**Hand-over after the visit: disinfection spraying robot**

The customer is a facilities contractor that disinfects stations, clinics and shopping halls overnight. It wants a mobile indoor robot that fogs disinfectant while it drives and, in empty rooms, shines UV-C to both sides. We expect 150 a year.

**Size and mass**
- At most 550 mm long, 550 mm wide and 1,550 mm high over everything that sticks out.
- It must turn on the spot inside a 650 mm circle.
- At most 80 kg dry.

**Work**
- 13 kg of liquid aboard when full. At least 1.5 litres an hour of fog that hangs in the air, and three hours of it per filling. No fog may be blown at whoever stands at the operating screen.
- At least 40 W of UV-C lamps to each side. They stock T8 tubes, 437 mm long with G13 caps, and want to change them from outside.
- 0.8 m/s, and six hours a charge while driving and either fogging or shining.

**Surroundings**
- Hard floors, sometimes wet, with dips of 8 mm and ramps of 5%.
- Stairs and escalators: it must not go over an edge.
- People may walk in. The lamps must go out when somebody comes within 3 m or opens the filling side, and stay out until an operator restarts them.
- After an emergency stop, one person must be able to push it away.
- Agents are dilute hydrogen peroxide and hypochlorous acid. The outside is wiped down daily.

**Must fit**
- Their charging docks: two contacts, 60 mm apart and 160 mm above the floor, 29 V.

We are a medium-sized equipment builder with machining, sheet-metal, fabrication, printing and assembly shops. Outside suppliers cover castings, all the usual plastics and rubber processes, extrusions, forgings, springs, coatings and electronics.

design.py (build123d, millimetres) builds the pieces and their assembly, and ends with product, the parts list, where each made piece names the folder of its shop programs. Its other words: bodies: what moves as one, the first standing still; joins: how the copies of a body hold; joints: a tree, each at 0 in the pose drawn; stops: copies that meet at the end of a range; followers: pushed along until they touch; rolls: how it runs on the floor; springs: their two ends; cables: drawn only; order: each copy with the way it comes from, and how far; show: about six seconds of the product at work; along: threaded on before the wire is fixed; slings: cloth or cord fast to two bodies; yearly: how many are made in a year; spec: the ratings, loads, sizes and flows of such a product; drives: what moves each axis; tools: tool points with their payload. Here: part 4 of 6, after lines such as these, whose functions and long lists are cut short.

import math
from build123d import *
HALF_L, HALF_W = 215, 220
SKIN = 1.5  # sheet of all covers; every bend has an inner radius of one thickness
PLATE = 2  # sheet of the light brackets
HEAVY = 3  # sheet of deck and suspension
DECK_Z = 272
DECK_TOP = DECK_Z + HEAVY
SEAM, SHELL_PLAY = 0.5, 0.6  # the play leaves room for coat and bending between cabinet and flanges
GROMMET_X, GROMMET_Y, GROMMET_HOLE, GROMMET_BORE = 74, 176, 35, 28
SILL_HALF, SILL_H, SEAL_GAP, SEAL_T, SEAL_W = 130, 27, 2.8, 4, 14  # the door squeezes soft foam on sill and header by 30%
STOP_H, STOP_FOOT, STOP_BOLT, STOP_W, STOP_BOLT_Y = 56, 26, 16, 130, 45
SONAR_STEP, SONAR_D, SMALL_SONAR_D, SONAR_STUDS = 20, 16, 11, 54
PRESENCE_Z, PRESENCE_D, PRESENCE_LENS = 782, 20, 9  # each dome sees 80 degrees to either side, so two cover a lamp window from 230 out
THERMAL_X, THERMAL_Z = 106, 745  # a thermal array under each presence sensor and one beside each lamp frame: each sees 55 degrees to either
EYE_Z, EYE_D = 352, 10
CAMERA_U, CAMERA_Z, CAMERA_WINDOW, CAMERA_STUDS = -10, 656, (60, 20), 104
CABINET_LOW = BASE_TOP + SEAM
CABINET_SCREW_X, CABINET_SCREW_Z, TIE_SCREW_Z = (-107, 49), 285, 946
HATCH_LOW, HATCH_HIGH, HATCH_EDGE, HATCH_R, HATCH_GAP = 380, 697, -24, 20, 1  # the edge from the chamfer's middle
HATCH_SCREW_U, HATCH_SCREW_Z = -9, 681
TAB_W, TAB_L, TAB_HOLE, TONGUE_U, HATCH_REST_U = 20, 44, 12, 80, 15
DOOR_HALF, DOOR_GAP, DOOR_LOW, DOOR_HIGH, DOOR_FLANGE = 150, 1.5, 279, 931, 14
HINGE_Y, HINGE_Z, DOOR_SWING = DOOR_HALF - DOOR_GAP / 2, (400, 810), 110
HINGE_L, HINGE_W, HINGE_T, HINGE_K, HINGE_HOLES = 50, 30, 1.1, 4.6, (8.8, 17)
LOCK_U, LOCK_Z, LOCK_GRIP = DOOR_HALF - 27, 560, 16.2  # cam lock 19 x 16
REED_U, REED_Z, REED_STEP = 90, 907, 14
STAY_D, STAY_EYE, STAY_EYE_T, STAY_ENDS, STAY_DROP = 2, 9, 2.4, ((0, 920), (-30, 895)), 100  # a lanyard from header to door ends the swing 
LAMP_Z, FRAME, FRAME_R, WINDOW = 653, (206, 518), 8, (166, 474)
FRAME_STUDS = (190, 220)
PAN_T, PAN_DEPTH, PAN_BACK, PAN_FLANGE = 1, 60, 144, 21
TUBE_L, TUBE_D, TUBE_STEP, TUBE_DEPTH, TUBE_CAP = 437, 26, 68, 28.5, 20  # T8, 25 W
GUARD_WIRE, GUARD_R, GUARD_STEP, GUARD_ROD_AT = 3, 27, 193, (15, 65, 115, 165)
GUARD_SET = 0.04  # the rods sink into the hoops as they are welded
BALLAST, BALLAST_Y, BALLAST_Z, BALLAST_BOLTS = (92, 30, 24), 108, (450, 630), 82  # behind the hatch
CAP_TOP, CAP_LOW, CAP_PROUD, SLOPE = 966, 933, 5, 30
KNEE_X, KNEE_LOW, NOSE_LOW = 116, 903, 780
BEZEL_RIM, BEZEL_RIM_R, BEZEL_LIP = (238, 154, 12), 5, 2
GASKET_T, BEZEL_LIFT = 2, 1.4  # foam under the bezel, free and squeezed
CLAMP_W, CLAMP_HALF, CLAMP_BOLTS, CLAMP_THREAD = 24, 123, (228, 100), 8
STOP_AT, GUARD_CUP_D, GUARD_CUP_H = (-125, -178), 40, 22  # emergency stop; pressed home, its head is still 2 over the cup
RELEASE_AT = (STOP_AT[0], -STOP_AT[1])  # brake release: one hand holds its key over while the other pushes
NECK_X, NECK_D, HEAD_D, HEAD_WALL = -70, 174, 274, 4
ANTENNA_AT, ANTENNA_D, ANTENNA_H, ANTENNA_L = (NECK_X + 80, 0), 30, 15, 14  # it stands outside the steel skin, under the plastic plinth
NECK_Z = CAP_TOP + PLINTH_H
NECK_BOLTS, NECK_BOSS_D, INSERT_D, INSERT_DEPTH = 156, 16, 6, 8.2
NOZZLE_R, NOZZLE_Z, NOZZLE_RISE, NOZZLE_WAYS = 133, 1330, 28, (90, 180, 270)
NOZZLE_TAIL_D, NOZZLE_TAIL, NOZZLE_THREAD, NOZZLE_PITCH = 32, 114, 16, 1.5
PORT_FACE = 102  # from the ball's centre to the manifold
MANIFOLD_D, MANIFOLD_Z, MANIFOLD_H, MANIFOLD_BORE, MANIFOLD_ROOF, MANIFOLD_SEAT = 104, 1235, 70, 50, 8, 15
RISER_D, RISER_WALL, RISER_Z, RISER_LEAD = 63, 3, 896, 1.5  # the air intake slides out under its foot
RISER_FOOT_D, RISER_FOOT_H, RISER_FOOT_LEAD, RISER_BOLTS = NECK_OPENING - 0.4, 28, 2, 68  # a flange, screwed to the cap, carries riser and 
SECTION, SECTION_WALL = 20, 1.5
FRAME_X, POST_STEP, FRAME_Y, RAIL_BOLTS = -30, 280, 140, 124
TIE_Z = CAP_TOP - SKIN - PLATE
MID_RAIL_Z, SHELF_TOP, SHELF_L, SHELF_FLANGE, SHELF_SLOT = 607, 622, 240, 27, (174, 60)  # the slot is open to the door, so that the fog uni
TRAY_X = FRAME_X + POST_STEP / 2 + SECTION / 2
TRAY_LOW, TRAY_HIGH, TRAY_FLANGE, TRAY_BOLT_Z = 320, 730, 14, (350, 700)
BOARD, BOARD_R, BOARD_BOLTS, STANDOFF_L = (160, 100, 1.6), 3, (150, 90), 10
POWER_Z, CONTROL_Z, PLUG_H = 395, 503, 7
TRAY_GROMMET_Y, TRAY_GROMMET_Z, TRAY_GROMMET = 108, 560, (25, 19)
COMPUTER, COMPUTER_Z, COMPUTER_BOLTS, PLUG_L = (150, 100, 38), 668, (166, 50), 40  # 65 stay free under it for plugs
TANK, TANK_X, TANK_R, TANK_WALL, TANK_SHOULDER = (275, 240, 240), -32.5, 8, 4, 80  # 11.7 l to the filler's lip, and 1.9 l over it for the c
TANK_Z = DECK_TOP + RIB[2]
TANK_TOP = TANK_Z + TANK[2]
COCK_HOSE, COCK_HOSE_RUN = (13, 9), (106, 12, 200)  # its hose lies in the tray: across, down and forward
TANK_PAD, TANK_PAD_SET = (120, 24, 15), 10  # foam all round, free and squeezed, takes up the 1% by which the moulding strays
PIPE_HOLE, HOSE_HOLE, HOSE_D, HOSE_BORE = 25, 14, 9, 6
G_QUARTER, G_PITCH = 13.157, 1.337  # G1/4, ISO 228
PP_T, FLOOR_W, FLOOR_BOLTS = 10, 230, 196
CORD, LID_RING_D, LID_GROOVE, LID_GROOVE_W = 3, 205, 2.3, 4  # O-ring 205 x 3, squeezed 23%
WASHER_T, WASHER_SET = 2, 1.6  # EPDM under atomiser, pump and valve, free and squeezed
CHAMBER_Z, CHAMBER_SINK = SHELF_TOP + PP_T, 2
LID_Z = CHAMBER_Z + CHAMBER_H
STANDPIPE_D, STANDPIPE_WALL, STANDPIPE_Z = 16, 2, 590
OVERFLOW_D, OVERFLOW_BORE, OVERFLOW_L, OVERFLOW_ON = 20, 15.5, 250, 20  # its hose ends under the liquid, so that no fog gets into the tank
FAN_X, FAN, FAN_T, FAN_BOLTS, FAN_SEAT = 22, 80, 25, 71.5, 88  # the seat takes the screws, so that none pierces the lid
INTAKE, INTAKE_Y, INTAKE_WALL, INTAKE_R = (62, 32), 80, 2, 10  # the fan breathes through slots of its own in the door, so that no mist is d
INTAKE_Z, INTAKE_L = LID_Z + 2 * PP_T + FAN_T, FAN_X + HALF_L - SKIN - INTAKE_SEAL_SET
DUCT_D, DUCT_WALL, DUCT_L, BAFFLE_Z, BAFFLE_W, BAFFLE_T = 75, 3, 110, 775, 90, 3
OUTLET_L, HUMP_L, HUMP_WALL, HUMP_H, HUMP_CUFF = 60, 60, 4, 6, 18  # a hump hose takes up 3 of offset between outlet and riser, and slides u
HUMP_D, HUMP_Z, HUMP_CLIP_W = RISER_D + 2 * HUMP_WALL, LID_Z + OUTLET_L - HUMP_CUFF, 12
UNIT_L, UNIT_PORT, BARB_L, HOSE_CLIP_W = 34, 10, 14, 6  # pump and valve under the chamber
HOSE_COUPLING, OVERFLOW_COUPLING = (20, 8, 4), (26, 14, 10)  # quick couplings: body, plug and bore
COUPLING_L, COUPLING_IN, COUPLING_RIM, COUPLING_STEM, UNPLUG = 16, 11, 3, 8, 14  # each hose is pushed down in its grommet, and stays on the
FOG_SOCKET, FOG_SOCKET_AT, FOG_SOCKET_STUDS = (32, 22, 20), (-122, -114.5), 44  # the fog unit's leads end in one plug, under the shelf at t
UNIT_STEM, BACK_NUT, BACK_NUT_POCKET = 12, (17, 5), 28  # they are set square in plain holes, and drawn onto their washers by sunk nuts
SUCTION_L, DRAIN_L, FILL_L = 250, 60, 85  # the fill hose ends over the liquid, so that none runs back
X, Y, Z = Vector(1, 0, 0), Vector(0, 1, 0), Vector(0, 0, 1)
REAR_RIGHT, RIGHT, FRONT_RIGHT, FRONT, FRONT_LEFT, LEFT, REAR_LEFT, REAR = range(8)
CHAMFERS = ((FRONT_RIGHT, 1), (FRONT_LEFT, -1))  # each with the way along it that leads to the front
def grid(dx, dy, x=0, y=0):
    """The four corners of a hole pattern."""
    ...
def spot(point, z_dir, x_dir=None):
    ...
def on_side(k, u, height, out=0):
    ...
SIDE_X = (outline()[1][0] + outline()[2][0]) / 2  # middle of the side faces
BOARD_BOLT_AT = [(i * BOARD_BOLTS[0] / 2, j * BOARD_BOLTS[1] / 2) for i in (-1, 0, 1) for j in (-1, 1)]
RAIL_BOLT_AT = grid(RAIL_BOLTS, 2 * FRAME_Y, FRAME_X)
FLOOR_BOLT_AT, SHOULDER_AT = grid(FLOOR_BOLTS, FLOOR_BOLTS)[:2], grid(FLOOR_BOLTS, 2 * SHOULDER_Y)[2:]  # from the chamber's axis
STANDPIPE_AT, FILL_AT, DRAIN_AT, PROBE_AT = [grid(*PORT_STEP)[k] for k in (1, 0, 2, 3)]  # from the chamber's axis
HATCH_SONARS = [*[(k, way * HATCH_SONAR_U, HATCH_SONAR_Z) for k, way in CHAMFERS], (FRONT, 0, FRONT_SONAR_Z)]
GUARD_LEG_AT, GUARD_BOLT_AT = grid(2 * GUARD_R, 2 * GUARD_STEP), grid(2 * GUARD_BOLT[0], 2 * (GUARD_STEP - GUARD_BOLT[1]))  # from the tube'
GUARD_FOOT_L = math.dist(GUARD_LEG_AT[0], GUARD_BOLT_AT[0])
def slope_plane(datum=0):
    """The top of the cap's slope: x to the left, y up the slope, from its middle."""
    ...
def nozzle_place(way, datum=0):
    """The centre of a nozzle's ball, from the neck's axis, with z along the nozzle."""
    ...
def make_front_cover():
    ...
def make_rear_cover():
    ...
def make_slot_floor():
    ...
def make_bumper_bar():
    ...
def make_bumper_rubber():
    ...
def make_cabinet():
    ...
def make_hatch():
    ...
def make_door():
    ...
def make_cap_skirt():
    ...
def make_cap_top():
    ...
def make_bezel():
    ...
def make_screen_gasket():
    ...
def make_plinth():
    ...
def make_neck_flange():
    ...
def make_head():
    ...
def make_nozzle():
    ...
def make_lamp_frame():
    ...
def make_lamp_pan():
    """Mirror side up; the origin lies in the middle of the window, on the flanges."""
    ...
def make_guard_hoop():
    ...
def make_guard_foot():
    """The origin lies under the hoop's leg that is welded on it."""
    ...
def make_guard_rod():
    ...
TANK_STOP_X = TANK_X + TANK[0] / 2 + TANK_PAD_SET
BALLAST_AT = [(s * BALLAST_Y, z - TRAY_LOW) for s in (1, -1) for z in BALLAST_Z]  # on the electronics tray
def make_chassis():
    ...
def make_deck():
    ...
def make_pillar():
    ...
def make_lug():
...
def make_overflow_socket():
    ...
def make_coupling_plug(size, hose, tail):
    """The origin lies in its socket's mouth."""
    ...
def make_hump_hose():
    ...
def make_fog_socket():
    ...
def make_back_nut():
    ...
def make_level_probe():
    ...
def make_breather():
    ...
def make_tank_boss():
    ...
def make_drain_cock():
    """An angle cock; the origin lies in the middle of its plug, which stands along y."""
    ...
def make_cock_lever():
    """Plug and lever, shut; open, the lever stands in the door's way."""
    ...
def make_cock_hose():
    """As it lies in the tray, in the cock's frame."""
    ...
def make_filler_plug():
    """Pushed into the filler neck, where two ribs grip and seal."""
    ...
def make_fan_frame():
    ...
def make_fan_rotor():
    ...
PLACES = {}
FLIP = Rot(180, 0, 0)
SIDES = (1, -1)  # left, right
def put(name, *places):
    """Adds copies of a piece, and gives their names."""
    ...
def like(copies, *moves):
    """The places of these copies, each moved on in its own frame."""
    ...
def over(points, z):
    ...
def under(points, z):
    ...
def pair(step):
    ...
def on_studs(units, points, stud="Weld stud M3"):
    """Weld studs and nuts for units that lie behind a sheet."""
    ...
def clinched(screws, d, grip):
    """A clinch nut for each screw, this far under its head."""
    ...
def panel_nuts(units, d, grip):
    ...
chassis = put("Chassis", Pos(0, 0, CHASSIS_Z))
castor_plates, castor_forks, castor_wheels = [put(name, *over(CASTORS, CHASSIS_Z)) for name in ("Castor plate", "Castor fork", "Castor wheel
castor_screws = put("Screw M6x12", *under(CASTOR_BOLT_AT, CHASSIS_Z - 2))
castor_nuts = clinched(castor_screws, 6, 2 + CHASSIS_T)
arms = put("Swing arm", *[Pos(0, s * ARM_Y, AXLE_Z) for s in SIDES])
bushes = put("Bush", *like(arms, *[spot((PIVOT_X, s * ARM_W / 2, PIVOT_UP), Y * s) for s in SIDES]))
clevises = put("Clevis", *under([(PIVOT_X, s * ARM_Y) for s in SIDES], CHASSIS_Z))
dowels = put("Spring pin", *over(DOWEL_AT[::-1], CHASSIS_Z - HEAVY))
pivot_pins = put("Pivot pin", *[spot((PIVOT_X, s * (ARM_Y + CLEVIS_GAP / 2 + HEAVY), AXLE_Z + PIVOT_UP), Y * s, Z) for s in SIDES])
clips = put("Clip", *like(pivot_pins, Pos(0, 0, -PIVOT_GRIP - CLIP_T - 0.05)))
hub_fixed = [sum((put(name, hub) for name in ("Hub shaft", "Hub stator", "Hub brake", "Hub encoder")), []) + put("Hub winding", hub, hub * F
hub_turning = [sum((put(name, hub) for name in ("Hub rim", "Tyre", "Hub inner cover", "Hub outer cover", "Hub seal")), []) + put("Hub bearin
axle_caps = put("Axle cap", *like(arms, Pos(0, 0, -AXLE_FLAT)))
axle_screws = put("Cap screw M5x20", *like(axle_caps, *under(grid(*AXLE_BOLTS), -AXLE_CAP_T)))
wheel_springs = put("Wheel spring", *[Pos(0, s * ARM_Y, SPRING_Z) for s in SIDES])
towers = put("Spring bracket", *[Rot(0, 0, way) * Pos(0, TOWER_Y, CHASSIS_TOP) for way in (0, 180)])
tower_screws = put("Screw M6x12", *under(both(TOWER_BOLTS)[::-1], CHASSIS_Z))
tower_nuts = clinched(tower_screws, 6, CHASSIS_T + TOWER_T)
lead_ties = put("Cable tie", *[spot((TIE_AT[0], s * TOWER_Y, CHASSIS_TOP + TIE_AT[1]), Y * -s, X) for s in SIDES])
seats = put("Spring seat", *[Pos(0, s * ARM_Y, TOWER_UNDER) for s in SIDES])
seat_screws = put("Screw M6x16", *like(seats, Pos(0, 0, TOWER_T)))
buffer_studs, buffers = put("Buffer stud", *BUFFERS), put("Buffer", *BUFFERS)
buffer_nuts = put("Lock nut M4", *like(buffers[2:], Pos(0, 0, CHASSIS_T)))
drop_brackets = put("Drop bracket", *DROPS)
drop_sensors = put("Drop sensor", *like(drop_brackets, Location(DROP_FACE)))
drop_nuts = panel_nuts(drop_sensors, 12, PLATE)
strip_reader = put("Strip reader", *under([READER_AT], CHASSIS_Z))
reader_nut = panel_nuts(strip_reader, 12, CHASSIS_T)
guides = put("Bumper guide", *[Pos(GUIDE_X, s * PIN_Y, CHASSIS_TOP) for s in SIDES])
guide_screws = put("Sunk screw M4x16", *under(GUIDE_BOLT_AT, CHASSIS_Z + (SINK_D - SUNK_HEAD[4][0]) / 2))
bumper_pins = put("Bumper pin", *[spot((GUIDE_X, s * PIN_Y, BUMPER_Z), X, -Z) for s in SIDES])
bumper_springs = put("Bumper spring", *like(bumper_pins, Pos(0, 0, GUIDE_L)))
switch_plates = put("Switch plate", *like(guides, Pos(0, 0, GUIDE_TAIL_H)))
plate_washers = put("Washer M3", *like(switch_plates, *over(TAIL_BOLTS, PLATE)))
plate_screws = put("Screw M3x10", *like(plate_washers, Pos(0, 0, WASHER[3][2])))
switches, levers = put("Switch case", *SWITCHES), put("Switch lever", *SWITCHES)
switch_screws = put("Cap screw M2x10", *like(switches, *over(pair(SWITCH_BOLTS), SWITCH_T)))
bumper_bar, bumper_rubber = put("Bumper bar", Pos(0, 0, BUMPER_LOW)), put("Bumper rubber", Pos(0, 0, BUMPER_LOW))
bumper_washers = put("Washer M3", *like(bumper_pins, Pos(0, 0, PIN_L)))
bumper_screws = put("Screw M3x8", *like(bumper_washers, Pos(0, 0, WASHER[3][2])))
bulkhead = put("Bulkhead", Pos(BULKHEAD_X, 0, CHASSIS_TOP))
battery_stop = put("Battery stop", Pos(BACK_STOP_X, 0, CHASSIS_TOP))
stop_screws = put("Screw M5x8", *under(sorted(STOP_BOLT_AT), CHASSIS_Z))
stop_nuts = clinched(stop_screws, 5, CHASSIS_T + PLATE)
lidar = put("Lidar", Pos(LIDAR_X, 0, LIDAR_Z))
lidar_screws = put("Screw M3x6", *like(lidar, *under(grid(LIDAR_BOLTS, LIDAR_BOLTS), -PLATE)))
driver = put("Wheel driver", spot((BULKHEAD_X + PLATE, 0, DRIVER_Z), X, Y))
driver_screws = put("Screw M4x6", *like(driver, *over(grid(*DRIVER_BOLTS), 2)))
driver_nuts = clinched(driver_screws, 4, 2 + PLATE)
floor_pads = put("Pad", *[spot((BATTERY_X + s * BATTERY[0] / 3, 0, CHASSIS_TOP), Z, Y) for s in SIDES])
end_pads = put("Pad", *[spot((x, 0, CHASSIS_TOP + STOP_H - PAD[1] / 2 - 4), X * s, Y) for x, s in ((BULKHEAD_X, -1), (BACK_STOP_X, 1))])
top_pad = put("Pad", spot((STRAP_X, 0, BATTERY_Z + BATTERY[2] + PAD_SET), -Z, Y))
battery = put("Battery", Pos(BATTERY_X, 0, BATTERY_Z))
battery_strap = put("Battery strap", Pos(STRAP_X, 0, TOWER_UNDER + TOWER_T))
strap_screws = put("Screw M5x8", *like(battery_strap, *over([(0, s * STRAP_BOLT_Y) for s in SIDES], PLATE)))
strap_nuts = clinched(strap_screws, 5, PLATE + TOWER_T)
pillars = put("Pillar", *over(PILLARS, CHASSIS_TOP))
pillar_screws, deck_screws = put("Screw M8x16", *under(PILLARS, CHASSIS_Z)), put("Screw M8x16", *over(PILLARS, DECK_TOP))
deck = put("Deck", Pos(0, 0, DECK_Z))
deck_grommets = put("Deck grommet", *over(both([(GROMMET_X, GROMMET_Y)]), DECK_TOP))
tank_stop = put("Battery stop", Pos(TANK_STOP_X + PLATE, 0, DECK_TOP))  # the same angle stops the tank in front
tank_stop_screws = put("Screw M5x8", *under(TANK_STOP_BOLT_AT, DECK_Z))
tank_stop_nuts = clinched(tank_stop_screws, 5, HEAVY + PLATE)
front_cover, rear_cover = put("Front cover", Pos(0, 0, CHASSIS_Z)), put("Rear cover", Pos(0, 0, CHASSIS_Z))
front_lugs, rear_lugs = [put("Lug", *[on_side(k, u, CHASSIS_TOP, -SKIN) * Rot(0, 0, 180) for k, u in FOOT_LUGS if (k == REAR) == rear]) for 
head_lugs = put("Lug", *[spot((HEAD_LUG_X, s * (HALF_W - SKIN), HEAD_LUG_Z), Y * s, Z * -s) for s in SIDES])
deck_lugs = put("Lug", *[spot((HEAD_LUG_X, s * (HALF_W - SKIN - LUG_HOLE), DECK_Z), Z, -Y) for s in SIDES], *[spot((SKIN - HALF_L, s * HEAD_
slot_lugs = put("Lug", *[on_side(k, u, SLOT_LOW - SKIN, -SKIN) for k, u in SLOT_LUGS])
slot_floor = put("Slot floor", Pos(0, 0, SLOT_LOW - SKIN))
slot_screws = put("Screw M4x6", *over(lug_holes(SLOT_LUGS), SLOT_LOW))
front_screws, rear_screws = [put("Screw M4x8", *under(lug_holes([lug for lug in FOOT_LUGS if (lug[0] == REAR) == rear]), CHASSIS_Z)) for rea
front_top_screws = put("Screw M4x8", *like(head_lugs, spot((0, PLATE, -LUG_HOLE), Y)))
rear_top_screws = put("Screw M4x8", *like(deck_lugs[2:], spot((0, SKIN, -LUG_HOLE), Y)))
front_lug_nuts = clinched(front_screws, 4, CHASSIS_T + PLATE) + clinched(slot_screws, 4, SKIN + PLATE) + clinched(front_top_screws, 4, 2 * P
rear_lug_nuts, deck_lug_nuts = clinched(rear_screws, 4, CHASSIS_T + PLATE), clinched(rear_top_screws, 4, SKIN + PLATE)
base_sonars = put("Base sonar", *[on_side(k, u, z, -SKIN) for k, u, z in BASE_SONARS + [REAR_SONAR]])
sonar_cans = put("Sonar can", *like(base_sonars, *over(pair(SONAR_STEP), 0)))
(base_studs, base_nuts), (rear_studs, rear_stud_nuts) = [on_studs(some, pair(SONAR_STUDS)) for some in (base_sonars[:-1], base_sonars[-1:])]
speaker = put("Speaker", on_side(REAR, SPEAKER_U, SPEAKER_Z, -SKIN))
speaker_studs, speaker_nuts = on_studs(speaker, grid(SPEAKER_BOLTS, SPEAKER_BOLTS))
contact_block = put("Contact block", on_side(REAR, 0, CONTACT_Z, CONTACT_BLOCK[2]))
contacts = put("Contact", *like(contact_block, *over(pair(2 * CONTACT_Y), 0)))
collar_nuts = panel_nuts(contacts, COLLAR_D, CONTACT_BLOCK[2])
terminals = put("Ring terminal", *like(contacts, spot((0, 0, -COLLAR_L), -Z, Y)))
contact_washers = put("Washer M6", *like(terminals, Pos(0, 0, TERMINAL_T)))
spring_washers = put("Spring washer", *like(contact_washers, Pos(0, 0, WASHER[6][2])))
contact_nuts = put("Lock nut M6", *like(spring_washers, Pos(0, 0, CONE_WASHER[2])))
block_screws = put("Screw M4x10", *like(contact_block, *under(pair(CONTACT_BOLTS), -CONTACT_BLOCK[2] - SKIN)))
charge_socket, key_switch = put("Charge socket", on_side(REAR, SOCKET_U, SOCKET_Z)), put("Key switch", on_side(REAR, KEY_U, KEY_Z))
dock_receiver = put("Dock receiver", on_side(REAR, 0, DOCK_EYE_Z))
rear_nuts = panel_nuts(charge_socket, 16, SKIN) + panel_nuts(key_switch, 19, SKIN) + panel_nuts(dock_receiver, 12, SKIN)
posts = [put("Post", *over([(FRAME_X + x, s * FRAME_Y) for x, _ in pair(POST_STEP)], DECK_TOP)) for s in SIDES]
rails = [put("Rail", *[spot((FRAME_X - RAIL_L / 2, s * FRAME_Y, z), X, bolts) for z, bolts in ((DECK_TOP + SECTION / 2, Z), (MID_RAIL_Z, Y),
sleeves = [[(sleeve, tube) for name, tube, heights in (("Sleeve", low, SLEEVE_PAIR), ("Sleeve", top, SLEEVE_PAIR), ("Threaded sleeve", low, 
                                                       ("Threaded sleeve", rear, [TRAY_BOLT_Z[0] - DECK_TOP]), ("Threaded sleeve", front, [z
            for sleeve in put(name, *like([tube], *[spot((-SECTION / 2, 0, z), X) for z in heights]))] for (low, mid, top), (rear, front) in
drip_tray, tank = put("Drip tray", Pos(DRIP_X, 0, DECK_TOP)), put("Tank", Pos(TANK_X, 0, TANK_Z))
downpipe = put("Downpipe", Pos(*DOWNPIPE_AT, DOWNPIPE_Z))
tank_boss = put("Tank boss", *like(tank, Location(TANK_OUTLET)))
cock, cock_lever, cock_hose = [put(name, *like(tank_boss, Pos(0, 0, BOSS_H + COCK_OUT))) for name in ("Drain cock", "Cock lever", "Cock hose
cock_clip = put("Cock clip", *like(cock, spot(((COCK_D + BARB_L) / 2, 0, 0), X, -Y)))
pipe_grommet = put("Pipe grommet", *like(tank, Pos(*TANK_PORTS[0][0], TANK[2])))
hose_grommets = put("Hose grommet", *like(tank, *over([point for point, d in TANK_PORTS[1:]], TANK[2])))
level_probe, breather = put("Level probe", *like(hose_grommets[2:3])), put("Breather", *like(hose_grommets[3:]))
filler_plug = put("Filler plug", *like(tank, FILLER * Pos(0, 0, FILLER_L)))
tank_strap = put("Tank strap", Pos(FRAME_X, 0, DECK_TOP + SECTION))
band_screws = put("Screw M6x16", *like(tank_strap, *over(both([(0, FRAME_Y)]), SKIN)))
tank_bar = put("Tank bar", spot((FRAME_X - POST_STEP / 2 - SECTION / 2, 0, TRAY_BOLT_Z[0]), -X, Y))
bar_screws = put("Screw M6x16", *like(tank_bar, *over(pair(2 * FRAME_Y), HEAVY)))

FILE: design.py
band_pads = put("Tank pad", spot((FRAME_X, 0, TANK_TOP + TANK_PAD_SET), -Z, Y), *[spot((FRAME_X, s * (TANK[1] / 2 + TANK_PAD_SET), TANK_Z + TANK_R + TANK_PAD[0] / 2), Y * -s, Z) for s in SIDES])
bar_pad, stop_pad = put("Tank pad", *like(tank_bar, FLIP)), put("Tank pad", spot((TANK_STOP_X, 0, DECK_TOP + STOP_H - TANK_PAD[1] / 2), -X, Y))
frame_screws = put("Screw M6x30", *over(RAIL_BOLT_AT, DECK_TOP + SECTION))
shelf = put("Shelf", Pos(FRAME_X, 0, SHELF_TOP))
shelf_screws = put("Screw M6x16", *[spot((x, y - math.copysign(SECTION / 2 + 0.1 + PLATE, y), MID_RAIL_Z), Y * -y) for x, y in RAIL_BOLT_AT])
shoulder_screws = put("Shoulder screw", *like(shelf, *over(SHOULDER_AT, 0)))
shoulder_nuts = put("Lock nut M6", *like(shelf, *under(SHOULDER_AT, -PLATE)))
fog_socket = put("Fog socket", Pos(*FOG_SOCKET_AT, SHELF_TOP - PLATE))
shelf_studs, shelf_nuts = on_studs(fog_socket, pair(FOG_SOCKET_STUDS), "Stainless stud M3")
chamber_floor, atomiser = put("Chamber floor", Pos(FRAME_X, 0, CHAMBER_Z)), put("Atomiser", Pos(FRAME_X, 0, CHAMBER_Z + WASHER_SET))
atomiser_gasket, atomiser_nut = put("Atomiser gasket", *like(chamber_floor)), panel_nuts(chamber_floor, 16, PP_T)
chamber_wall = put("Chamber wall", Pos(FRAME_X, 0, CHAMBER_Z - CHAMBER_SINK))
floor_inserts = put("Insert", *like(shelf, *under(FLOOR_BOLT_AT, 0)))
floor_screws = put("Screw M5x8", *like(floor_inserts, Pos(0, 0, PLATE)))
standpipe = put("Standpipe", Pos(FRAME_X, 0, STANDPIPE_Z) * Pos(*STANDPIPE_AT))
pump, valve = put("Pump", *like(shelf, Pos(*FILL_AT, -WASHER_SET))), put("Drain valve", *like(shelf, Pos(*DRAIN_AT, -WASHER_SET)))
port_washers = put("Sealing washer", *like(pump + valve))
back_nuts = put("Back nut", *like(chamber_floor, *over([FILL_AT, DRAIN_AT], -BACK_NUT[1])))
hose_sockets = put("Hose socket", *like(pump + valve, Pos(0, 0, -UNIT_L))) + put("Overflow socket", *like(standpipe))
hose_plugs = [put(name, *like([socket], Pos(0, 0, -COUPLING_L)))[0] for name, socket in zip(("Hose plug", "Hose plug", "Overflow plug"), hose_sockets)]
hoses = [put(name, *like([plug], Pos(0, 0, -COUPLING_RIM)))[0] for name, plug in zip(("Suction hose", "Drain hose", "Overflow hose"), hose_plugs)]
fill_hose = put("Fill hose", *like(pump, Pos(0, 0, UNIT_STEM + FILL_L)))
hose_clips = put("Hose clip", *like(hoses[:2], Pos(0, 0, -HOSE_CLIP_W))) + put("Overflow clip", *like(hoses[2:], Pos(0, 0, -OVERFLOW_ON / 2)))
fill_clip = put("Hose clip", *like(fill_hose, Pos(0, 0, HOSE_CLIP_W - FILL_L) * Rot(0, 0, 180)))
chamber_flange, lid = put("Chamber flange", Pos(FRAME_X, 0, LID_Z - PP_T)), put("Chamber lid", Pos(FRAME_X, 0, LID_Z))
lid_ring, lid_inserts = put("Lid ring", *like(lid, Pos(0, 0, -LID_GROOVE / 2))), put("Insert", *like(lid, *over(LID_BOLT_AT, 0)))
lid_washers = put("Washer M5", *like(lid_inserts, Pos(0, 0, PP_T)))
lid_screws = put("Screw M5x20", *like(lid_washers, Pos(0, 0, WASHER[5][2])))
fan_seat = put("Fan seat", Pos(FAN_X, 0, LID_Z + PP_T))
duct, baffle = put("Air duct", *like(fan_seat, Pos(0, 0, PP_T - DUCT_L))), put("Baffle", Pos(FAN_X, 0, BAFFLE_Z))
outlet, hump_hose = put("Outlet", Pos(NECK_X, 0, LID_Z)), put("Hump hose", Pos(NECK_X, 0, HUMP_Z))
hump_clips = put("Hump clip", *like(hump_hose, *[Pos(0, 0, z) * Rot(0, 0, 180) for z in (HUMP_CUFF / 2, HUMP_L - HUMP_CUFF / 2)]))
fan_frame, fan_rotor = [put(name, *like(fan_seat, Pos(0, 0, PP_T))) for name in ("Fan frame", "Fan rotor")]
intake = put("Air intake", Pos(FAN_X, 0, INTAKE_Z))
intake_seal = put("Intake seal", *like(intake, Location(INTAKE_END)))
fan_screws = put("Cap screw M4x35", *like(intake, *over(grid(FAN_BOLTS, FAN_BOLTS), INTAKE_WALL)))

# Electronics
tray = put("Electronics tray", spot((TRAY_X, 0, TRAY_LOW), X, Y))
tray_screws = put("Screw M6x16", *like(tray, *over([(s * FRAME_Y, z - TRAY_LOW) for z in TRAY_BOLT_Z for s in SIDES], PLATE)))
tray_grommets = put("Tray grommet", *like(tray, *over([(s * TRAY_GROMMET_Y, TRAY_GROMMET_Z - TRAY_LOW) for s in SIDES], PLATE)))
boards = [put(name, *like(tray, Pos(0, z - TRAY_LOW, STANDOFF_L)))[0] for name, z in (("Power board", POWER_Z), ("Control board", CONTROL_Z))]
standoffs = put("Standoff", *like(boards, *over(BOARD_BOLT_AT, -STANDOFF_L)))
board_screws = put("Screw M3x6", *like(boards, *over(BOARD_BOLT_AT, BOARD[2])))
computer = put("Computer", *like(tray, Pos(0, COMPUTER_Z - TRAY_LOW, PLATE)))
ballasts = put("Ballast", *like(tray, *[place * Rot(0, 0, 90) for place in over(BALLAST_AT, PLATE)]))
unit_screws = put("Screw M4x6", *like(computer, *over(grid(*COMPUTER_BOLTS), 2)), *like(ballasts, *over(pair(BALLAST_BOLTS), 2)))
unit_nuts = clinched(unit_screws, 4, 2 + PLATE)

# Cabinet and lamps
cabinet = put("Cabinet", Pos(0, 0, CABINET_LOW))
cabinet_screws, tie_screws = [put("Screw M4x8", *[spot((x, s * HALF_W, z), Y * s) for s in SIDES for x in CABINET_SCREW_X]) for z in (CABINET_SCREW_Z, TIE_SCREW_Z)]
deck_nuts = clinched(cabinet_screws, 4, SKIN + SHELL_PLAY + HEAVY) + clinched(frame_screws, 6, SECTION + HEAVY)
tie_nuts = clinched(tie_screws, 4, SKIN + SHELL_PLAY + PLATE)
lamp_frames = put("Lamp frame", *[on_side(k, 0, LAMP_Z) for k in (LEFT, RIGHT)])
FRAME_STUD_AT = [(x, k * FRAME_STUDS[1]) for x, _ in pair(FRAME_STUDS[0]) for k in (-1, 0, 1)]
frame_studs = [put("Stainless stud M3", *like([frame], *under(FRAME_STUD_AT, 0))) for frame in lamp_frames]
frame_nuts = put("Lock nut M3", *like(lamp_frames, *under(FRAME_STUD_AT, -SKIN - PAN_T)))
pans = put("Lamp pan", *like(lamp_frames, Pos(0, 0, -SKIN)))
LAMPS = like(pans, *over(pair(TUBE_STEP), -TUBE_DEPTH))  # y along the tube, z out of the recess
holders = [put("Lamp holder", *[lamp * spot((0, s * WINDOW[1] / 2, 0), Y * -s, X * s) for s in SIDES]) for lamp in LAMPS]
holder_nuts = [panel_nuts(two, 16, PAN_T) for two in holders]
tubes = [put("Lamp tube", lamp * spot((0, 0, 0), Y)) + put("Lamp cap", *[lamp * spot((0, s * TUBE_L / 2, 0), Y * -s, X) for s in SIDES]) for lamp in LAMPS]
hoops = [put("Guard hoop", *[lamp * Pos(0, k * GUARD_STEP, 0) for k in (-1, 0, 1)]) for lamp in LAMPS]
rods = [put("Guard rod", *[lamp * Rot(0, -way, 0) * spot((GUARD_R - GUARD_WIRE + GUARD_SET, 0, 0), Y) for way in GUARD_ROD_AT]) for lamp in LAMPS]
guard_feet = [put("Guard foot", *[lamp * spot((*leg, TUBE_DEPTH - PAN_DEPTH), Z, Vector(bolt) - Vector(leg)) for leg, bolt in zip(GUARD_LEG_AT, GUARD_BOLT_AT)]) for lamp in LAMPS]
guard_screws = [put("Screw M3x6", *like(four, Pos(GUARD_FOOT_L, 0, SKIN))) for four in guard_feet]
pan_nuts = [clinched(four, 3, SKIN + PAN_T) for four in guard_screws]
PRESENCE = [on_side(k, 0, PRESENCE_Z) for k in (FRONT_LEFT, REAR_LEFT, FRONT_RIGHT, REAR_RIGHT)]
presence_sensors, presence_lenses = put("Presence sensor", *PRESENCE), put("Presence lens", *PRESENCE)
thermal_sensors = put("Thermal sensor", *[on_side(k, 0, THERMAL_Z) for k in (FRONT_LEFT, REAR_LEFT, FRONT_RIGHT, REAR_RIGHT)], *[on_side(k, s * (THERMAL_X - SIDE_X), THERMAL_Z) for k, s in ((LEFT, -1), (RIGHT, 1))])
eye = put("Eye", on_side(FRONT, 0, EYE_Z))
sensor_nuts = panel_nuts(presence_sensors + thermal_sensors, 16, SKIN) + panel_nuts(eye, 8, SKIN)
top_plate = put("Top plate", Pos(0, 0, TIE_Z + PLATE))

# Hatch and door
hatch = put("Hatch", Pos(0, 0, HATCH_LOW + HATCH_GAP))
hatch_screws = put("Screw M3x6", *[on_side(k, s * HATCH_SCREW_U, HATCH_SCREW_Z) for k, s in CHAMFERS])
cabinet_tabs = put("Tab", *like(hatch_screws, Pos(0, TAB_HOLE, -SKIN)), *[on_side(k, s * HATCH_REST_U, HATCH_LOW - TAB_HOLE, -SKIN) for k, s in CHAMFERS])
tab_nuts = clinched(hatch_screws, 3, 2 * SKIN)
tongues = put("Tab", *[on_side(FRONT, s * TONGUE_U, HATCH_LOW + TAB_HOLE, -SKIN) * Rot(0, 0, 180) for s in SIDES])
hatch_sonars = put("Hatch sonar", *[on_side(k, u, z, -SKIN) for k, u, z in HATCH_SONARS])
camera = put("Camera", on_side(FRONT, CAMERA_U, CAMERA_Z, -SKIN))
hatch_studs, hatch_nuts = [a + b for a, b in zip(on_studs(hatch_sonars, pair(SONAR_STUDS)), on_studs(camera, pair(CAMERA_STUDS)))]
door = put("Door", Pos(-HALF_L, 0, DOOR_LOW))
HINGES = [on_side(REAR, -HINGE_Y, z) for z in HINGE_Z]
fixed_leaves, moving_leaves = put("Hinge fixed leaf", *HINGES), put("Hinge moving leaf", *HINGES)
cabinet_rivets, door_rivets = [put("Rivet", *like(fixed_leaves, *over([(way * HINGE_HOLES[0], s * HINGE_HOLES[1]) for s in SIDES], HINGE_T))) for way in (-1, 1)]
lock_barrel, lock_plug, lock_cam = [put(name, on_side(REAR, LOCK_U, LOCK_Z)) for name in ("Lock barrel", "Lock plug", "Lock cam")]
lock_nut = panel_nuts(lock_barrel, 19, SKIN)
seals = put("Door seal", *[on_side(REAR, 0, z, -SKIN - SEAL_GAP) for z in (DECK_Z + SILL_H - SEAL_W / 2 - 1, DOOR_HIGH - SEAL_W / 2 - 1)])
door_magnet = put("Door magnet", on_side(REAR, REED_U, REED_Z, -SKIN) * FLIP)
door_switch = put("Door switch", on_side(REAR, REED_U, REED_Z + REED_STEP, -SKIN - SEAL_GAP - PLATE) * FLIP)
door_stay, stay_stud = put("Door stay", Pos(STAY_AT[0].position)), put("Weld stud M3", STAY_AT[0] * FLIP)
stay_nut, stay_rivet = put("Lock nut M3", *like(stay_stud, Pos(0, 0, STAY_EYE_T))), put("Rivet", on_side(REAR, *STAY_ENDS[1]))

# Cap, neck and head
cap_top, cap_skirt = put("Cap top", Pos(0, 0, CAP_TOP)), put("Cap skirt", Pos(0, 0, NOSE_LOW))
cap_studs, cap_nuts = put("Weld stud M6", *under(RAIL_BOLT_AT, CAP_TOP - SKIN)), put("Lock nut M6", *under(RAIL_BOLT_AT, TIE_Z - SECTION))
screen_gasket = put("Screen gasket", Location(slope_plane()))
bezel, display, display_glass = [put(name, *like(screen_gasket, Pos(0, 0, BEZEL_LIFT))) for name in ("Bezel", "Display", "Display glass")]
screen_clamps = put("Screen clamp", *like(bezel, *[Pos(0, s * CLAMP_BOLTS[1] / 2, 0) for s in SIDES]))
clamp_screws = put("Screw M3x8", *like(bezel, *under(grid(*CLAMP_BOLTS), -BEZEL_RIM[2] - SKIN)))
stop_cup = put("Stop cup", Pos(*STOP_AT, CAP_TOP))
stop_body, stop_head, stop_contacts = [put(name, *like(stop_cup, Pos(0, 0, 1))) for name in ("Stop body", "Stop head", "Stop contacts")]
stop_nut = panel_nuts(stop_cup, 16, SKIN)
brake_release = put("Brake release", Pos(*RELEASE_AT, CAP_TOP))
release_nut = panel_nuts(brake_release, 19, SKIN)
antenna = put("Antenna", Pos(*ANTENNA_AT, CAP_TOP))
antenna_nut = panel_nuts(antenna, 12, SKIN)
plinth = put("Plinth", Pos(NECK_X, 0, CAP_TOP))
head, neck_flange = [put(name, Pos(NECK_X, 0, NECK_Z)) for name in ("Head", "Neck flange")]
inserts = put("Insert", *like(head, *under(grid(NECK_BOLTS, NECK_BOLTS), 0)))
neck_screws = put("Cap screw M5x40", *like(plinth, *under(grid(NECK_BOLTS, NECK_BOLTS), -SKIN)))
manifold, riser = put("Manifold", Pos(NECK_X, 0, MANIFOLD_Z)), put("Riser", Pos(NECK_X, 0, RISER_Z))
riser_flange = put("Riser flange", Pos(NECK_X, 0, CAP_TOP))
riser_inserts = put("Insert", *like(riser_flange, *under(grid(RISER_BOLTS, RISER_BOLTS), 0)))
riser_screws = put("Screw M5x8", *like(riser_inserts, Pos(0, 0, SKIN)))
nozzles = put("Nozzle", *[Pos(NECK_X, 0, 0) * nozzle_place(way) for way in NOZZLE_WAYS])


def copies(name, piece):
    return [place * piece for place in PLACES[name]]


if __name__ == "__main__":
    assembly = Compound(children=[
        *copies("Chassis", make_chassis()),  # Chassis
        *copies("Castor plate", make_castor_plate()),  # Castor plate
        *copies("Castor fork", make_castor_fork()),  # Castor fork
        *copies("Castor wheel", make_castor_wheel()),  # Castor wheel
        *copies("Screw M6x12", make_button_screw(6, 12)),  # Screw M6x12
        *copies("Clinch nut M6", make_clinch_nut(6)),  # Clinch nut M6
        *copies("Swing arm", make_swing_arm()),  # Swing arm
        *copies("Bush", make_bush()),  # Bush
        *copies("Clevis", make_clevis()),  # Clevis
        *copies("Spring pin", make_spring_pin()),  # Spring pin
        *copies("Pivot pin", make_pivot_pin()),  # Pivot pin
        *copies("Clip", make_clip()),  # Clip
        *copies("Hub shaft", make_hub_shaft()),  # Hub shaft
        *copies("Hub stator", make_hub_stator()),  # Hub stator
        *copies("Hub brake", make_hub_brake()),  # Hub brake
        *copies("Hub encoder", make_hub_encoder()),  # Hub encoder
        *copies("Hub winding", make_hub_winding()),  # Hub winding
        *copies("Hub rim", make_hub_rim()),  # Hub rim
        *copies("Tyre", make_tyre()),  # Tyre
        *copies("Hub inner cover", make_hub_inner_cover()),  # Hub inner cover
        *copies("Hub outer cover", make_hub_outer_cover()),  # Hub outer cover
        *copies("Hub seal", make_hub_seal()),  # Hub seal
        *copies("Hub bearing", make_hub_bearing()),  # Hub bearing
        *copies("Axle cap", make_axle_cap()),  # Axle cap
        *copies("Cap screw M5x20", make_cap_screw(5, 20)),  # Cap screw M5x20
        *copies("Wheel spring", make_wheel_spring()),  # Wheel spring
        *copies("Spring bracket", make_spring_bracket()),  # Spring bracket
        *copies("Cable tie", make_cable_tie()),  # Cable tie
        *copies("Spring seat", make_spring_seat()),  # Spring seat
        *copies("Screw M6x16", make_button_screw(6, 16)),  # Screw M6x16
        *copies("Buffer stud", make_buffer_stud()),  # Buffer stud
        *copies("Buffer", make_buffer()),  # Buffer
        *copies("Lock nut M4", make_lock_nut(4)),  # Lock nut M4
        *copies("Bumper guide", make_bumper_guide()),  # Bumper guide
        *copies("Sunk screw M4x16", make_sunk_screw(4, 16)),  # Sunk screw M4x16
        *copies("Bumper pin", make_bumper_pin()),  # Bumper pin
        *copies("Bumper spring", make_bumper_spring()),  # Bumper spring
        *copies("Switch plate", make_switch_plate()),  # Switch plate
        *copies("Screw M3x10", make_button_screw(3, 10)),  # Screw M3x10
        *copies("Switch case", make_switch_case()),  # Switch case
        *copies("Switch lever", make_switch_lever()),  # Switch lever
        *copies("Cap screw M2x10", make_cap_screw(2, 10)),  # Cap screw M2x10
        *copies("Bumper bar", make_bumper_bar()),  # Bumper bar
        *copies("Bumper rubber", make_bumper_rubber()),  # Bumper rubber
        *copies("Washer M3", make_washer(3)),  # Washer M3
        *copies("Screw M4x8", make_button_screw(4, 8)),  # Screw M4x8
        *copies("Drop bracket", make_drop_bracket()),  # Drop bracket
        *copies("Drop sensor", make_drop_sensor()),  # Drop sensor
        *copies("Strip reader", make_strip_reader()),  # Strip reader
        *copies("Panel nut M12", make_panel_nut(12)),  # Panel nut M12
        *copies("Bulkhead", make_bulkhead()),  # Bulkhead
        *copies("Battery stop", make_battery_stop()),  # Battery stop
        *copies("Screw M5x8", make_button_screw(5, 8)),  # Screw M5x8
        *copies("Clinch nut M5", make_clinch_nut(5)),  # Clinch nut M5
        *copies("Lidar", make_lidar()),  # Lidar
        *copies("Screw M3x6", make_button_screw(3, 6)),  # Screw M3x6
        *copies("Wheel driver", make_wheel_driver()),  # Wheel driver
        *copies("Screw M4x6", make_button_screw(4, 6)),  # Screw M4x6
        *copies("Clinch nut M4", make_clinch_nut(4)),  # Clinch nut M4
        *copies("Pad", make_pad()),  # Pad
        *copies("Battery", make_battery()),  # Battery
        *copies("Battery strap", make_battery_strap()),  # Battery strap
        *copies("Pillar", make_pillar()),  # Pillar
        *copies("Screw M8x16", make_button_screw(8, 16)),  # Screw M8x16
        *copies("Deck", make_deck()),  # Deck

        *copies("Deck grommet", make_grommet(GROMMET_HOLE, GROMMET_BORE, HEAVY)),  # Deck grommet
        *copies("Front cover", make_front_cover()),  # Front cover
        *copies("Rear cover", make_rear_cover()),  # Rear cover
        *copies("Lug", make_lug()),  # Lug
        *copies("Slot floor", make_slot_floor()),  # Slot floor
        *copies("Base sonar", make_sonar(SONAR_D - 6)),  # Base sonar
        *copies("Sonar can", make_sonar_can()),  # Sonar can
        *copies("Weld stud M3", make_weld_stud(3, 8)),  # Weld stud M3
        *copies("Lock nut M3", make_lock_nut(3)),  # Lock nut M3
        *copies("Speaker", make_speaker()),  # Speaker
        *copies("Contact block", make_contact_block()),  # Contact block
        *copies("Contact", make_contact()),  # Contact
        *copies("Ring terminal", make_ring_terminal()),  # Ring terminal
        *copies("Washer M6", make_washer(6)),  # Washer M6
        *copies("Spring washer", make_spring_washer()),  # Spring washer
        *copies("Lock nut M6", make_lock_nut(6)),  # Lock nut M6
        *copies("Screw M4x10", make_button_screw(4, 10)),  # Screw M4x10
        *copies("Charge socket", make_charge_socket()),  # Charge socket
        *copies("Key switch", make_key_switch()),  # Key switch
        *copies("Brake release", make_key_switch()),  # Brake release
        *copies("Dock receiver", make_dock_receiver()),  # Dock receiver
        *copies("Panel nut M16", make_panel_nut(16)),  # Panel nut M16
        *copies("Panel nut M19", make_panel_nut(19)),  # Panel nut M19
        *copies("Post", make_post()),  # Post
        *copies("Rail", make_rail()),  # Rail
        *copies("Sleeve", make_sleeve()),  # Sleeve
        *copies("Threaded sleeve", make_threaded_sleeve()),  # Threaded sleeve
        *copies("Drip tray", make_drip_tray()),  # Drip tray
        *copies("Downpipe", make_downpipe()),  # Downpipe
        *copies("Tank", make_tank()),  # Tank
        *copies("Pipe grommet", make_grommet(PIPE_HOLE, OVERFLOW_D, TANK_WALL)),  # Pipe grommet
        *copies("Hose grommet", make_grommet(HOSE_HOLE, HOSE_D, TANK_WALL)),  # Hose grommet
        *copies("Level probe", make_level_probe()),  # Level probe
        *copies("Breather", make_breather()),  # Breather
        *copies("Tank boss", make_tank_boss()),  # Tank boss
        *copies("Drain cock", make_drain_cock()),  # Drain cock
        *copies("Cock lever", make_cock_lever()),  # Cock lever
        *copies("Cock hose", make_cock_hose()),  # Cock hose
        *copies("Cock clip", make_hose_clip(COCK_HOSE[0])),  # Cock clip
        *copies("Filler plug", make_filler_plug()),  # Filler plug
        *copies("Tank strap", make_tank_strap()),  # Tank strap
        *copies("Tank bar", make_tank_bar()),  # Tank bar
        *copies("Tank pad", make_tank_pad()),  # Tank pad
        *copies("Screw M6x30", make_button_screw(6, 30)),  # Screw M6x30
        *copies("Shelf", make_shelf()),  # Shelf
        *copies("Shoulder screw", make_shoulder_screw()),  # Shoulder screw
        *copies("Fog socket", make_fog_socket()),  # Fog socket
        *copies("Chamber floor", make_chamber_floor()),  # Chamber floor
        *copies("Atomiser", make_atomiser()),  # Atomiser
        *copies("Atomiser gasket", make_sealing_washer(30, 16)),  # Atomiser gasket
        *copies("Chamber wall", make_chamber_wall()),  # Chamber wall
        *copies("Insert", make_insert()),  # Insert
        *copies("Standpipe", make_standpipe()),  # Standpipe
        *copies("Pump", make_pump()),  # Pump
        *copies("Drain valve", make_drain_valve()),  # Drain valve
        *copies("Sealing washer", make_sealing_washer(19, 13.2)),  # Sealing washer
        *copies("Back nut", make_back_nut()),  # Back nut
        *copies("Hose socket", make_hose_socket()),  # Hose socket
        *copies("Overflow socket", make_overflow_socket()),  # Overflow socket
        *copies("Hose plug", make_coupling_plug(HOSE_COUPLING, HOSE_BORE, BARB_L)),  # Hose plug
        *copies("Overflow plug", make_coupling_plug(OVERFLOW_COUPLING, OVERFLOW_BORE, OVERFLOW_ON)),  # Overflow plug
        *copies("Suction hose", make_hose(SUCTION_L)),  # Suction hose
        *copies("Drain hose", make_hose(DRAIN_L)),  # Drain hose
        *copies("Overflow hose", make_hose(OVERFLOW_L, OVERFLOW_D, OVERFLOW_BORE)),  # Overflow hose
        *copies("Fill hose", make_hose(FILL_L)),  # Fill hose
        *copies("Hose clip", make_hose_clip(HOSE_D)),  # Hose clip
        *copies("Overflow clip", make_hose_clip(OVERFLOW_D)),  # Overflow clip
        *copies("Chamber flange", make_chamber_flange()),  # Chamber flange
        *copies("Chamber lid", make_chamber_lid()),  # Chamber lid
        *copies("Lid ring", make_o_ring(LID_RING_D)),  # Lid ring
        *copies("Washer M5", make_washer(5)),  # Washer M5
        *copies("Screw M5x20", make_button_screw(5, 20)),  # Screw M5x20
        *copies("Fan seat", make_fan_seat()),  # Fan seat
        *copies("Air duct", make_air_duct()),  # Air duct
        *copies("Baffle", make_baffle()),  # Baffle
        *copies("Outlet", make_outlet()),  # Outlet
        *copies("Hump hose", make_hump_hose()),  # Hump hose
        *copies("Hump clip", make_hose_clip(HUMP_D, HUMP_CLIP_W)),  # Hump clip
        *copies("Fan frame", make_fan_frame()),  # Fan frame
        *copies("Fan rotor", make_fan_rotor()),  # Fan rotor
        *copies("Air intake", make_air_intake()),  # Air intake
        *copies("Intake seal", make_intake_seal()),  # Intake seal
        *copies("Cap screw M4x35", make_cap_screw(4, 35)),  # Cap screw M4x35
        *copies("Electronics tray", make_electronics_tray()),  # Electronics tray
        *copies("Tray grommet", make_grommet(*TRAY_GROMMET, PLATE)),  # Tray grommet
        *copies("Power board", make_power_board()),  # Power board
        *copies("Control board", make_control_board()),  # Control board
        *copies("Standoff", make_standoff()),  # Standoff
        *copies("Computer", make_computer()),  # Computer
        *copies("Ballast", make_ballast()),  # Ballast
        *copies("Cabinet", make_cabinet()),  # Cabinet
        *copies("Lamp frame", make_lamp_frame()),  # Lamp frame
        *copies("Stainless stud M3", make_weld_stud(3, 8)),  # Stainless stud M3
        *copies("Lamp pan", make_lamp_pan()),  # Lamp pan
        *copies("Lamp holder", make_lamp_holder()),  # Lamp holder
        *copies("Lamp tube", make_lamp_tube()),  # Lamp tube
        *copies("Lamp cap", make_lamp_cap()),  # Lamp cap
        *copies("Guard hoop", make_guard_hoop()),  # Guard hoop
        *copies("Guard rod", make_guard_rod()),  # Guard rod
        *copies("Guard foot", make_guard_foot()),  # Guard foot
        *copies("Clinch nut M3", make_clinch_nut(3)),  # Clinch nut M3
        *copies("Presence sensor", make_presence_sensor()),  # Presence sensor
        *copies("Presence lens", make_presence_lens()),  # Presence lens
        *copies("Thermal sensor", make_thermal_sensor()),  # Thermal sensor
        *copies("Eye", make_eye()),  # Eye
        *copies("Panel nut M8", make_panel_nut(8)),  # Panel nut M8
        *copies("Top plate", make_top_plate()),  # Top plate
        *copies("Hatch", make_hatch()),  # Hatch
        *copies("Tab", make_tab()),  # Tab
        *copies("Hatch sonar", make_sonar(SMALL_SONAR_D)),  # Hatch sonar
        *copies("Camera", make_camera()),  # Camera
        *copies("Door", make_door()),  # Door
        *copies("Hinge fixed leaf", make_hinge_fixed_leaf()),  # Hinge fixed leaf
        *copies("Hinge moving leaf", make_hinge_moving_leaf()),  # Hinge moving leaf
        *copies("Rivet", make_rivet()),  # Rivet
        *copies("Lock barrel", make_lock_barrel()),  # Lock barrel
        *copies("Lock plug", make_lock_plug()),  # Lock plug
        *copies("Lock cam", make_lock_cam()),  # Lock cam
        *copies("Door seal", make_door_seal()),  # Door seal
        *copies("Door magnet", make_reed_case()),  # Door magnet
        *copies("Door switch", make_reed_case()),  # Door switch
        *copies("Door stay", make_door_stay()),  # Door stay
        *copies("Cap top", make_cap_top()),  # Cap top
        *copies("Cap skirt", make_cap_skirt()),  # Cap skirt
        *copies("Weld stud M6", make_weld_stud(6, 30)),  # Weld stud M6
        *copies("Screen gasket", make_screen_gasket()),  # Screen gasket
        *copies("Bezel", make_bezel()),  # Bezel
        *copies("Display", make_display()),  # Display
        *copies("Display glass", make_display_glass()),  # Display glass
        *copies("Screen clamp", make_screen_clamp()),  # Screen clamp
        *copies("Screw M3x8", make_button_screw(3, 8)),  # Screw M3x8
        *copies("Stop cup", make_stop_cup()),  # Stop cup
        *copies("Stop body", make_stop_body()),  # Stop body
        *copies("Stop head", make_stop_head()),  # Stop head
        *copies("Stop contacts", make_stop_contacts()),  # Stop contacts
        *copies("Antenna", make_antenna()),  # Antenna
        *copies("Plinth", make_plinth()),  # Plinth
        *copies("Head", make_head()),  # Head
        *copies("Neck flange", make_neck_flange()),  # Neck flange
        *copies("Cap screw M5x40", make_cap_screw(5, 40)),  # Cap screw M5x40
        *copies("Manifold", make_manifold()),  # Manifold
        *copies("Riser", make_riser()),  # Riser
        *copies("Riser flange", make_riser_flange()),  # Riser flange
        *copies("Nozzle", make_nozzle()),  # Nozzle
    ])


# The product

S235, DC01, STAINLESS, ALU = "mild steel S235", "steel DC01", "stainless steel 304", "aluminium 6061-T6"
BLACK, WHITE, ZINC, MIRROR, NATURAL = "#151515 paint", "#f2f1ec paint", "zinc steel", "polished stainless steel", "#e6e4da plastic"
MADE = [  # material, finish, pieces
    (S235, BLACK, "Chassis", "Deck", "Clevis", "Bumper bar", "Spring bracket"),
    (S235, ZINC, "Axle cap"),
    (S235, "grey paint", "Post", "Rail", "Sleeve", "Threaded sleeve"),
    (DC01, BLACK, "Front cover", "Rear cover", "Slot floor", "Lug", "Drop bracket", "Bulkhead", "Cap top", "Cap skirt"),
    (DC01, WHITE, "Cabinet", "Hatch", "Door", "Tab"),
    (DC01, ZINC, "Battery stop", "Battery strap", "Top plate", "Screen clamp", "Switch plate"),
    (STAINLESS, MIRROR, "Lamp frame", "Lamp pan"),
    (STAINLESS, STAINLESS, "Guard hoop", "Guard rod", "Guard foot", "Shelf", "Tank strap"),
    ("stainless steel 303", "stainless steel", "Pivot pin", "Bumper pin"),
    (ALU, "aluminium", "Spring seat"),
    (ALU, "black aluminium", "Swing arm", "Pillar"),
    ("aluminium 5052-H32", "aluminium", "Electronics tray", "Tank bar"),
    ("brass C360", "nickel", "Contact"),
    ("spring steel", "blackened steel", "Wheel spring", "Bumper spring"),
    ("acetal (POM)", "black plastic", "Bumper guide", "Contact block"),
    ("ABS", "white plastic", "Bezel"),
    ("PA12", BLACK, "Plinth"),
    ("PA12", NATURAL, "Air intake"),
    ("HDPE", "#f2f1ec plastic", "Head", "Neck flange"),
    ("HDPE", NATURAL, "Tank", "Drip tray"),
    ("HDPE", "black plastic", "Downpipe"),
    ("PP", "#b9b8b0 plastic", "Chamber floor", "Chamber wall", "Chamber flange", "Chamber lid", "Standpipe", "Air duct", "Baffle", "Fan seat", "Outlet", "Riser flange", "Riser", "Manifold"),
    ("PP", "#151515 plastic", "Nozzle"),
    ("foam", "dark grey foam", "Pad", "Tank pad", "Door seal", "Intake seal", "Screen gasket"),
    ("FR4", "green", "Power board", "Control board"),
]


def thread(d, pitch, start, end, male=False):
    return {"male": male, "d": d, "pitch": pitch, "from": list(start), "to": list(end)}


def stem(d, pitch, start, end):
    return [thread(d, pitch, (0, 0, start), (0, 0, end), True)]


def unit(name, *pieces):
    """The pieces of a bought unit, each as (piece, material, finish, grams) or with its threads after these."""
    return {piece: dict(zip(("bought", "material", "finish", "grams", "threads"), (name, *facts))) for piece, *facts in pieces}


PIECES = {name: {"folder": name.lower().replace(" ", "_"), "material": material, "finish": finish} for material, finish, *names in MADE for name in names}
# The nozzles go in with PTFE tape, which seals and locks them; the tape is left out
PIECES["Nozzle"]["threads"] = stem(NOZZLE_TAIL_D, NOZZLE_PITCH, -NOZZLE_TAIL, NOZZLE_THREAD - NOZZLE_TAIL)
PIECES["Manifold"]["threads"] = [thread(NOZZLE_TAIL_D, NOZZLE_PITCH, *[(nozzle_place(way, MANIFOLD_Z) * Pos(0, 0, -z)).position for z in (PORT_FACE, PORT_FACE + NOZZLE_THREAD)]) for way in NOZZLE_WAYS]
for kind, standard in (("Screw", "ISO7380"), ("Cap screw", "ISO4762"), ("Sunk screw", "ISO10642"), ("Lock nut", "ISO10511"), ("Clinch nut", "CLINCH"), ("Washer", "ISO7089")):
    PIECES |= {name: {"bought": name.replace(kind, standard), "finish": "stainless steel"} for name in PLACES if name.startswith(kind + " M")}
PIECES["Clinch nut M3"]["material"] = "stainless steel A286, hardened"  # the kind for stainless sheet, which is harder than the lamp pans

PIECES |= {"Clip": {"bought": "DIN6799 8"}, "Standoff": {"bought": "STANDOFF M3x10"}, "Insert": {"bought": "INSERT M5x7"},
           "Lid ring": {"bought": f"ORING {LID_RING_D}x{CORD}", "material": "rubber EPDM"}}
for d, (across, high) in PANEL_NUT.items():
    PIECES |= unit(f"thin panel nut M{d}x1, hexagon {across}, {high} thick, brass", (f"Panel nut M{d}", "brass", "nickel", round(0.0085 * high * (0.866 * across**2 - 0.785 * d**2), 1), [thread(d, 1, (0, 0, 0), (0, 0, high))]))
UNIT_THREADS = [*stem(G_QUARTER, G_PITCH, 0, UNIT_STEM), thread(G_QUARTER, G_PITCH, (0, 0, -UNIT_L), (0, 0, UNIT_PORT - UNIT_L))]
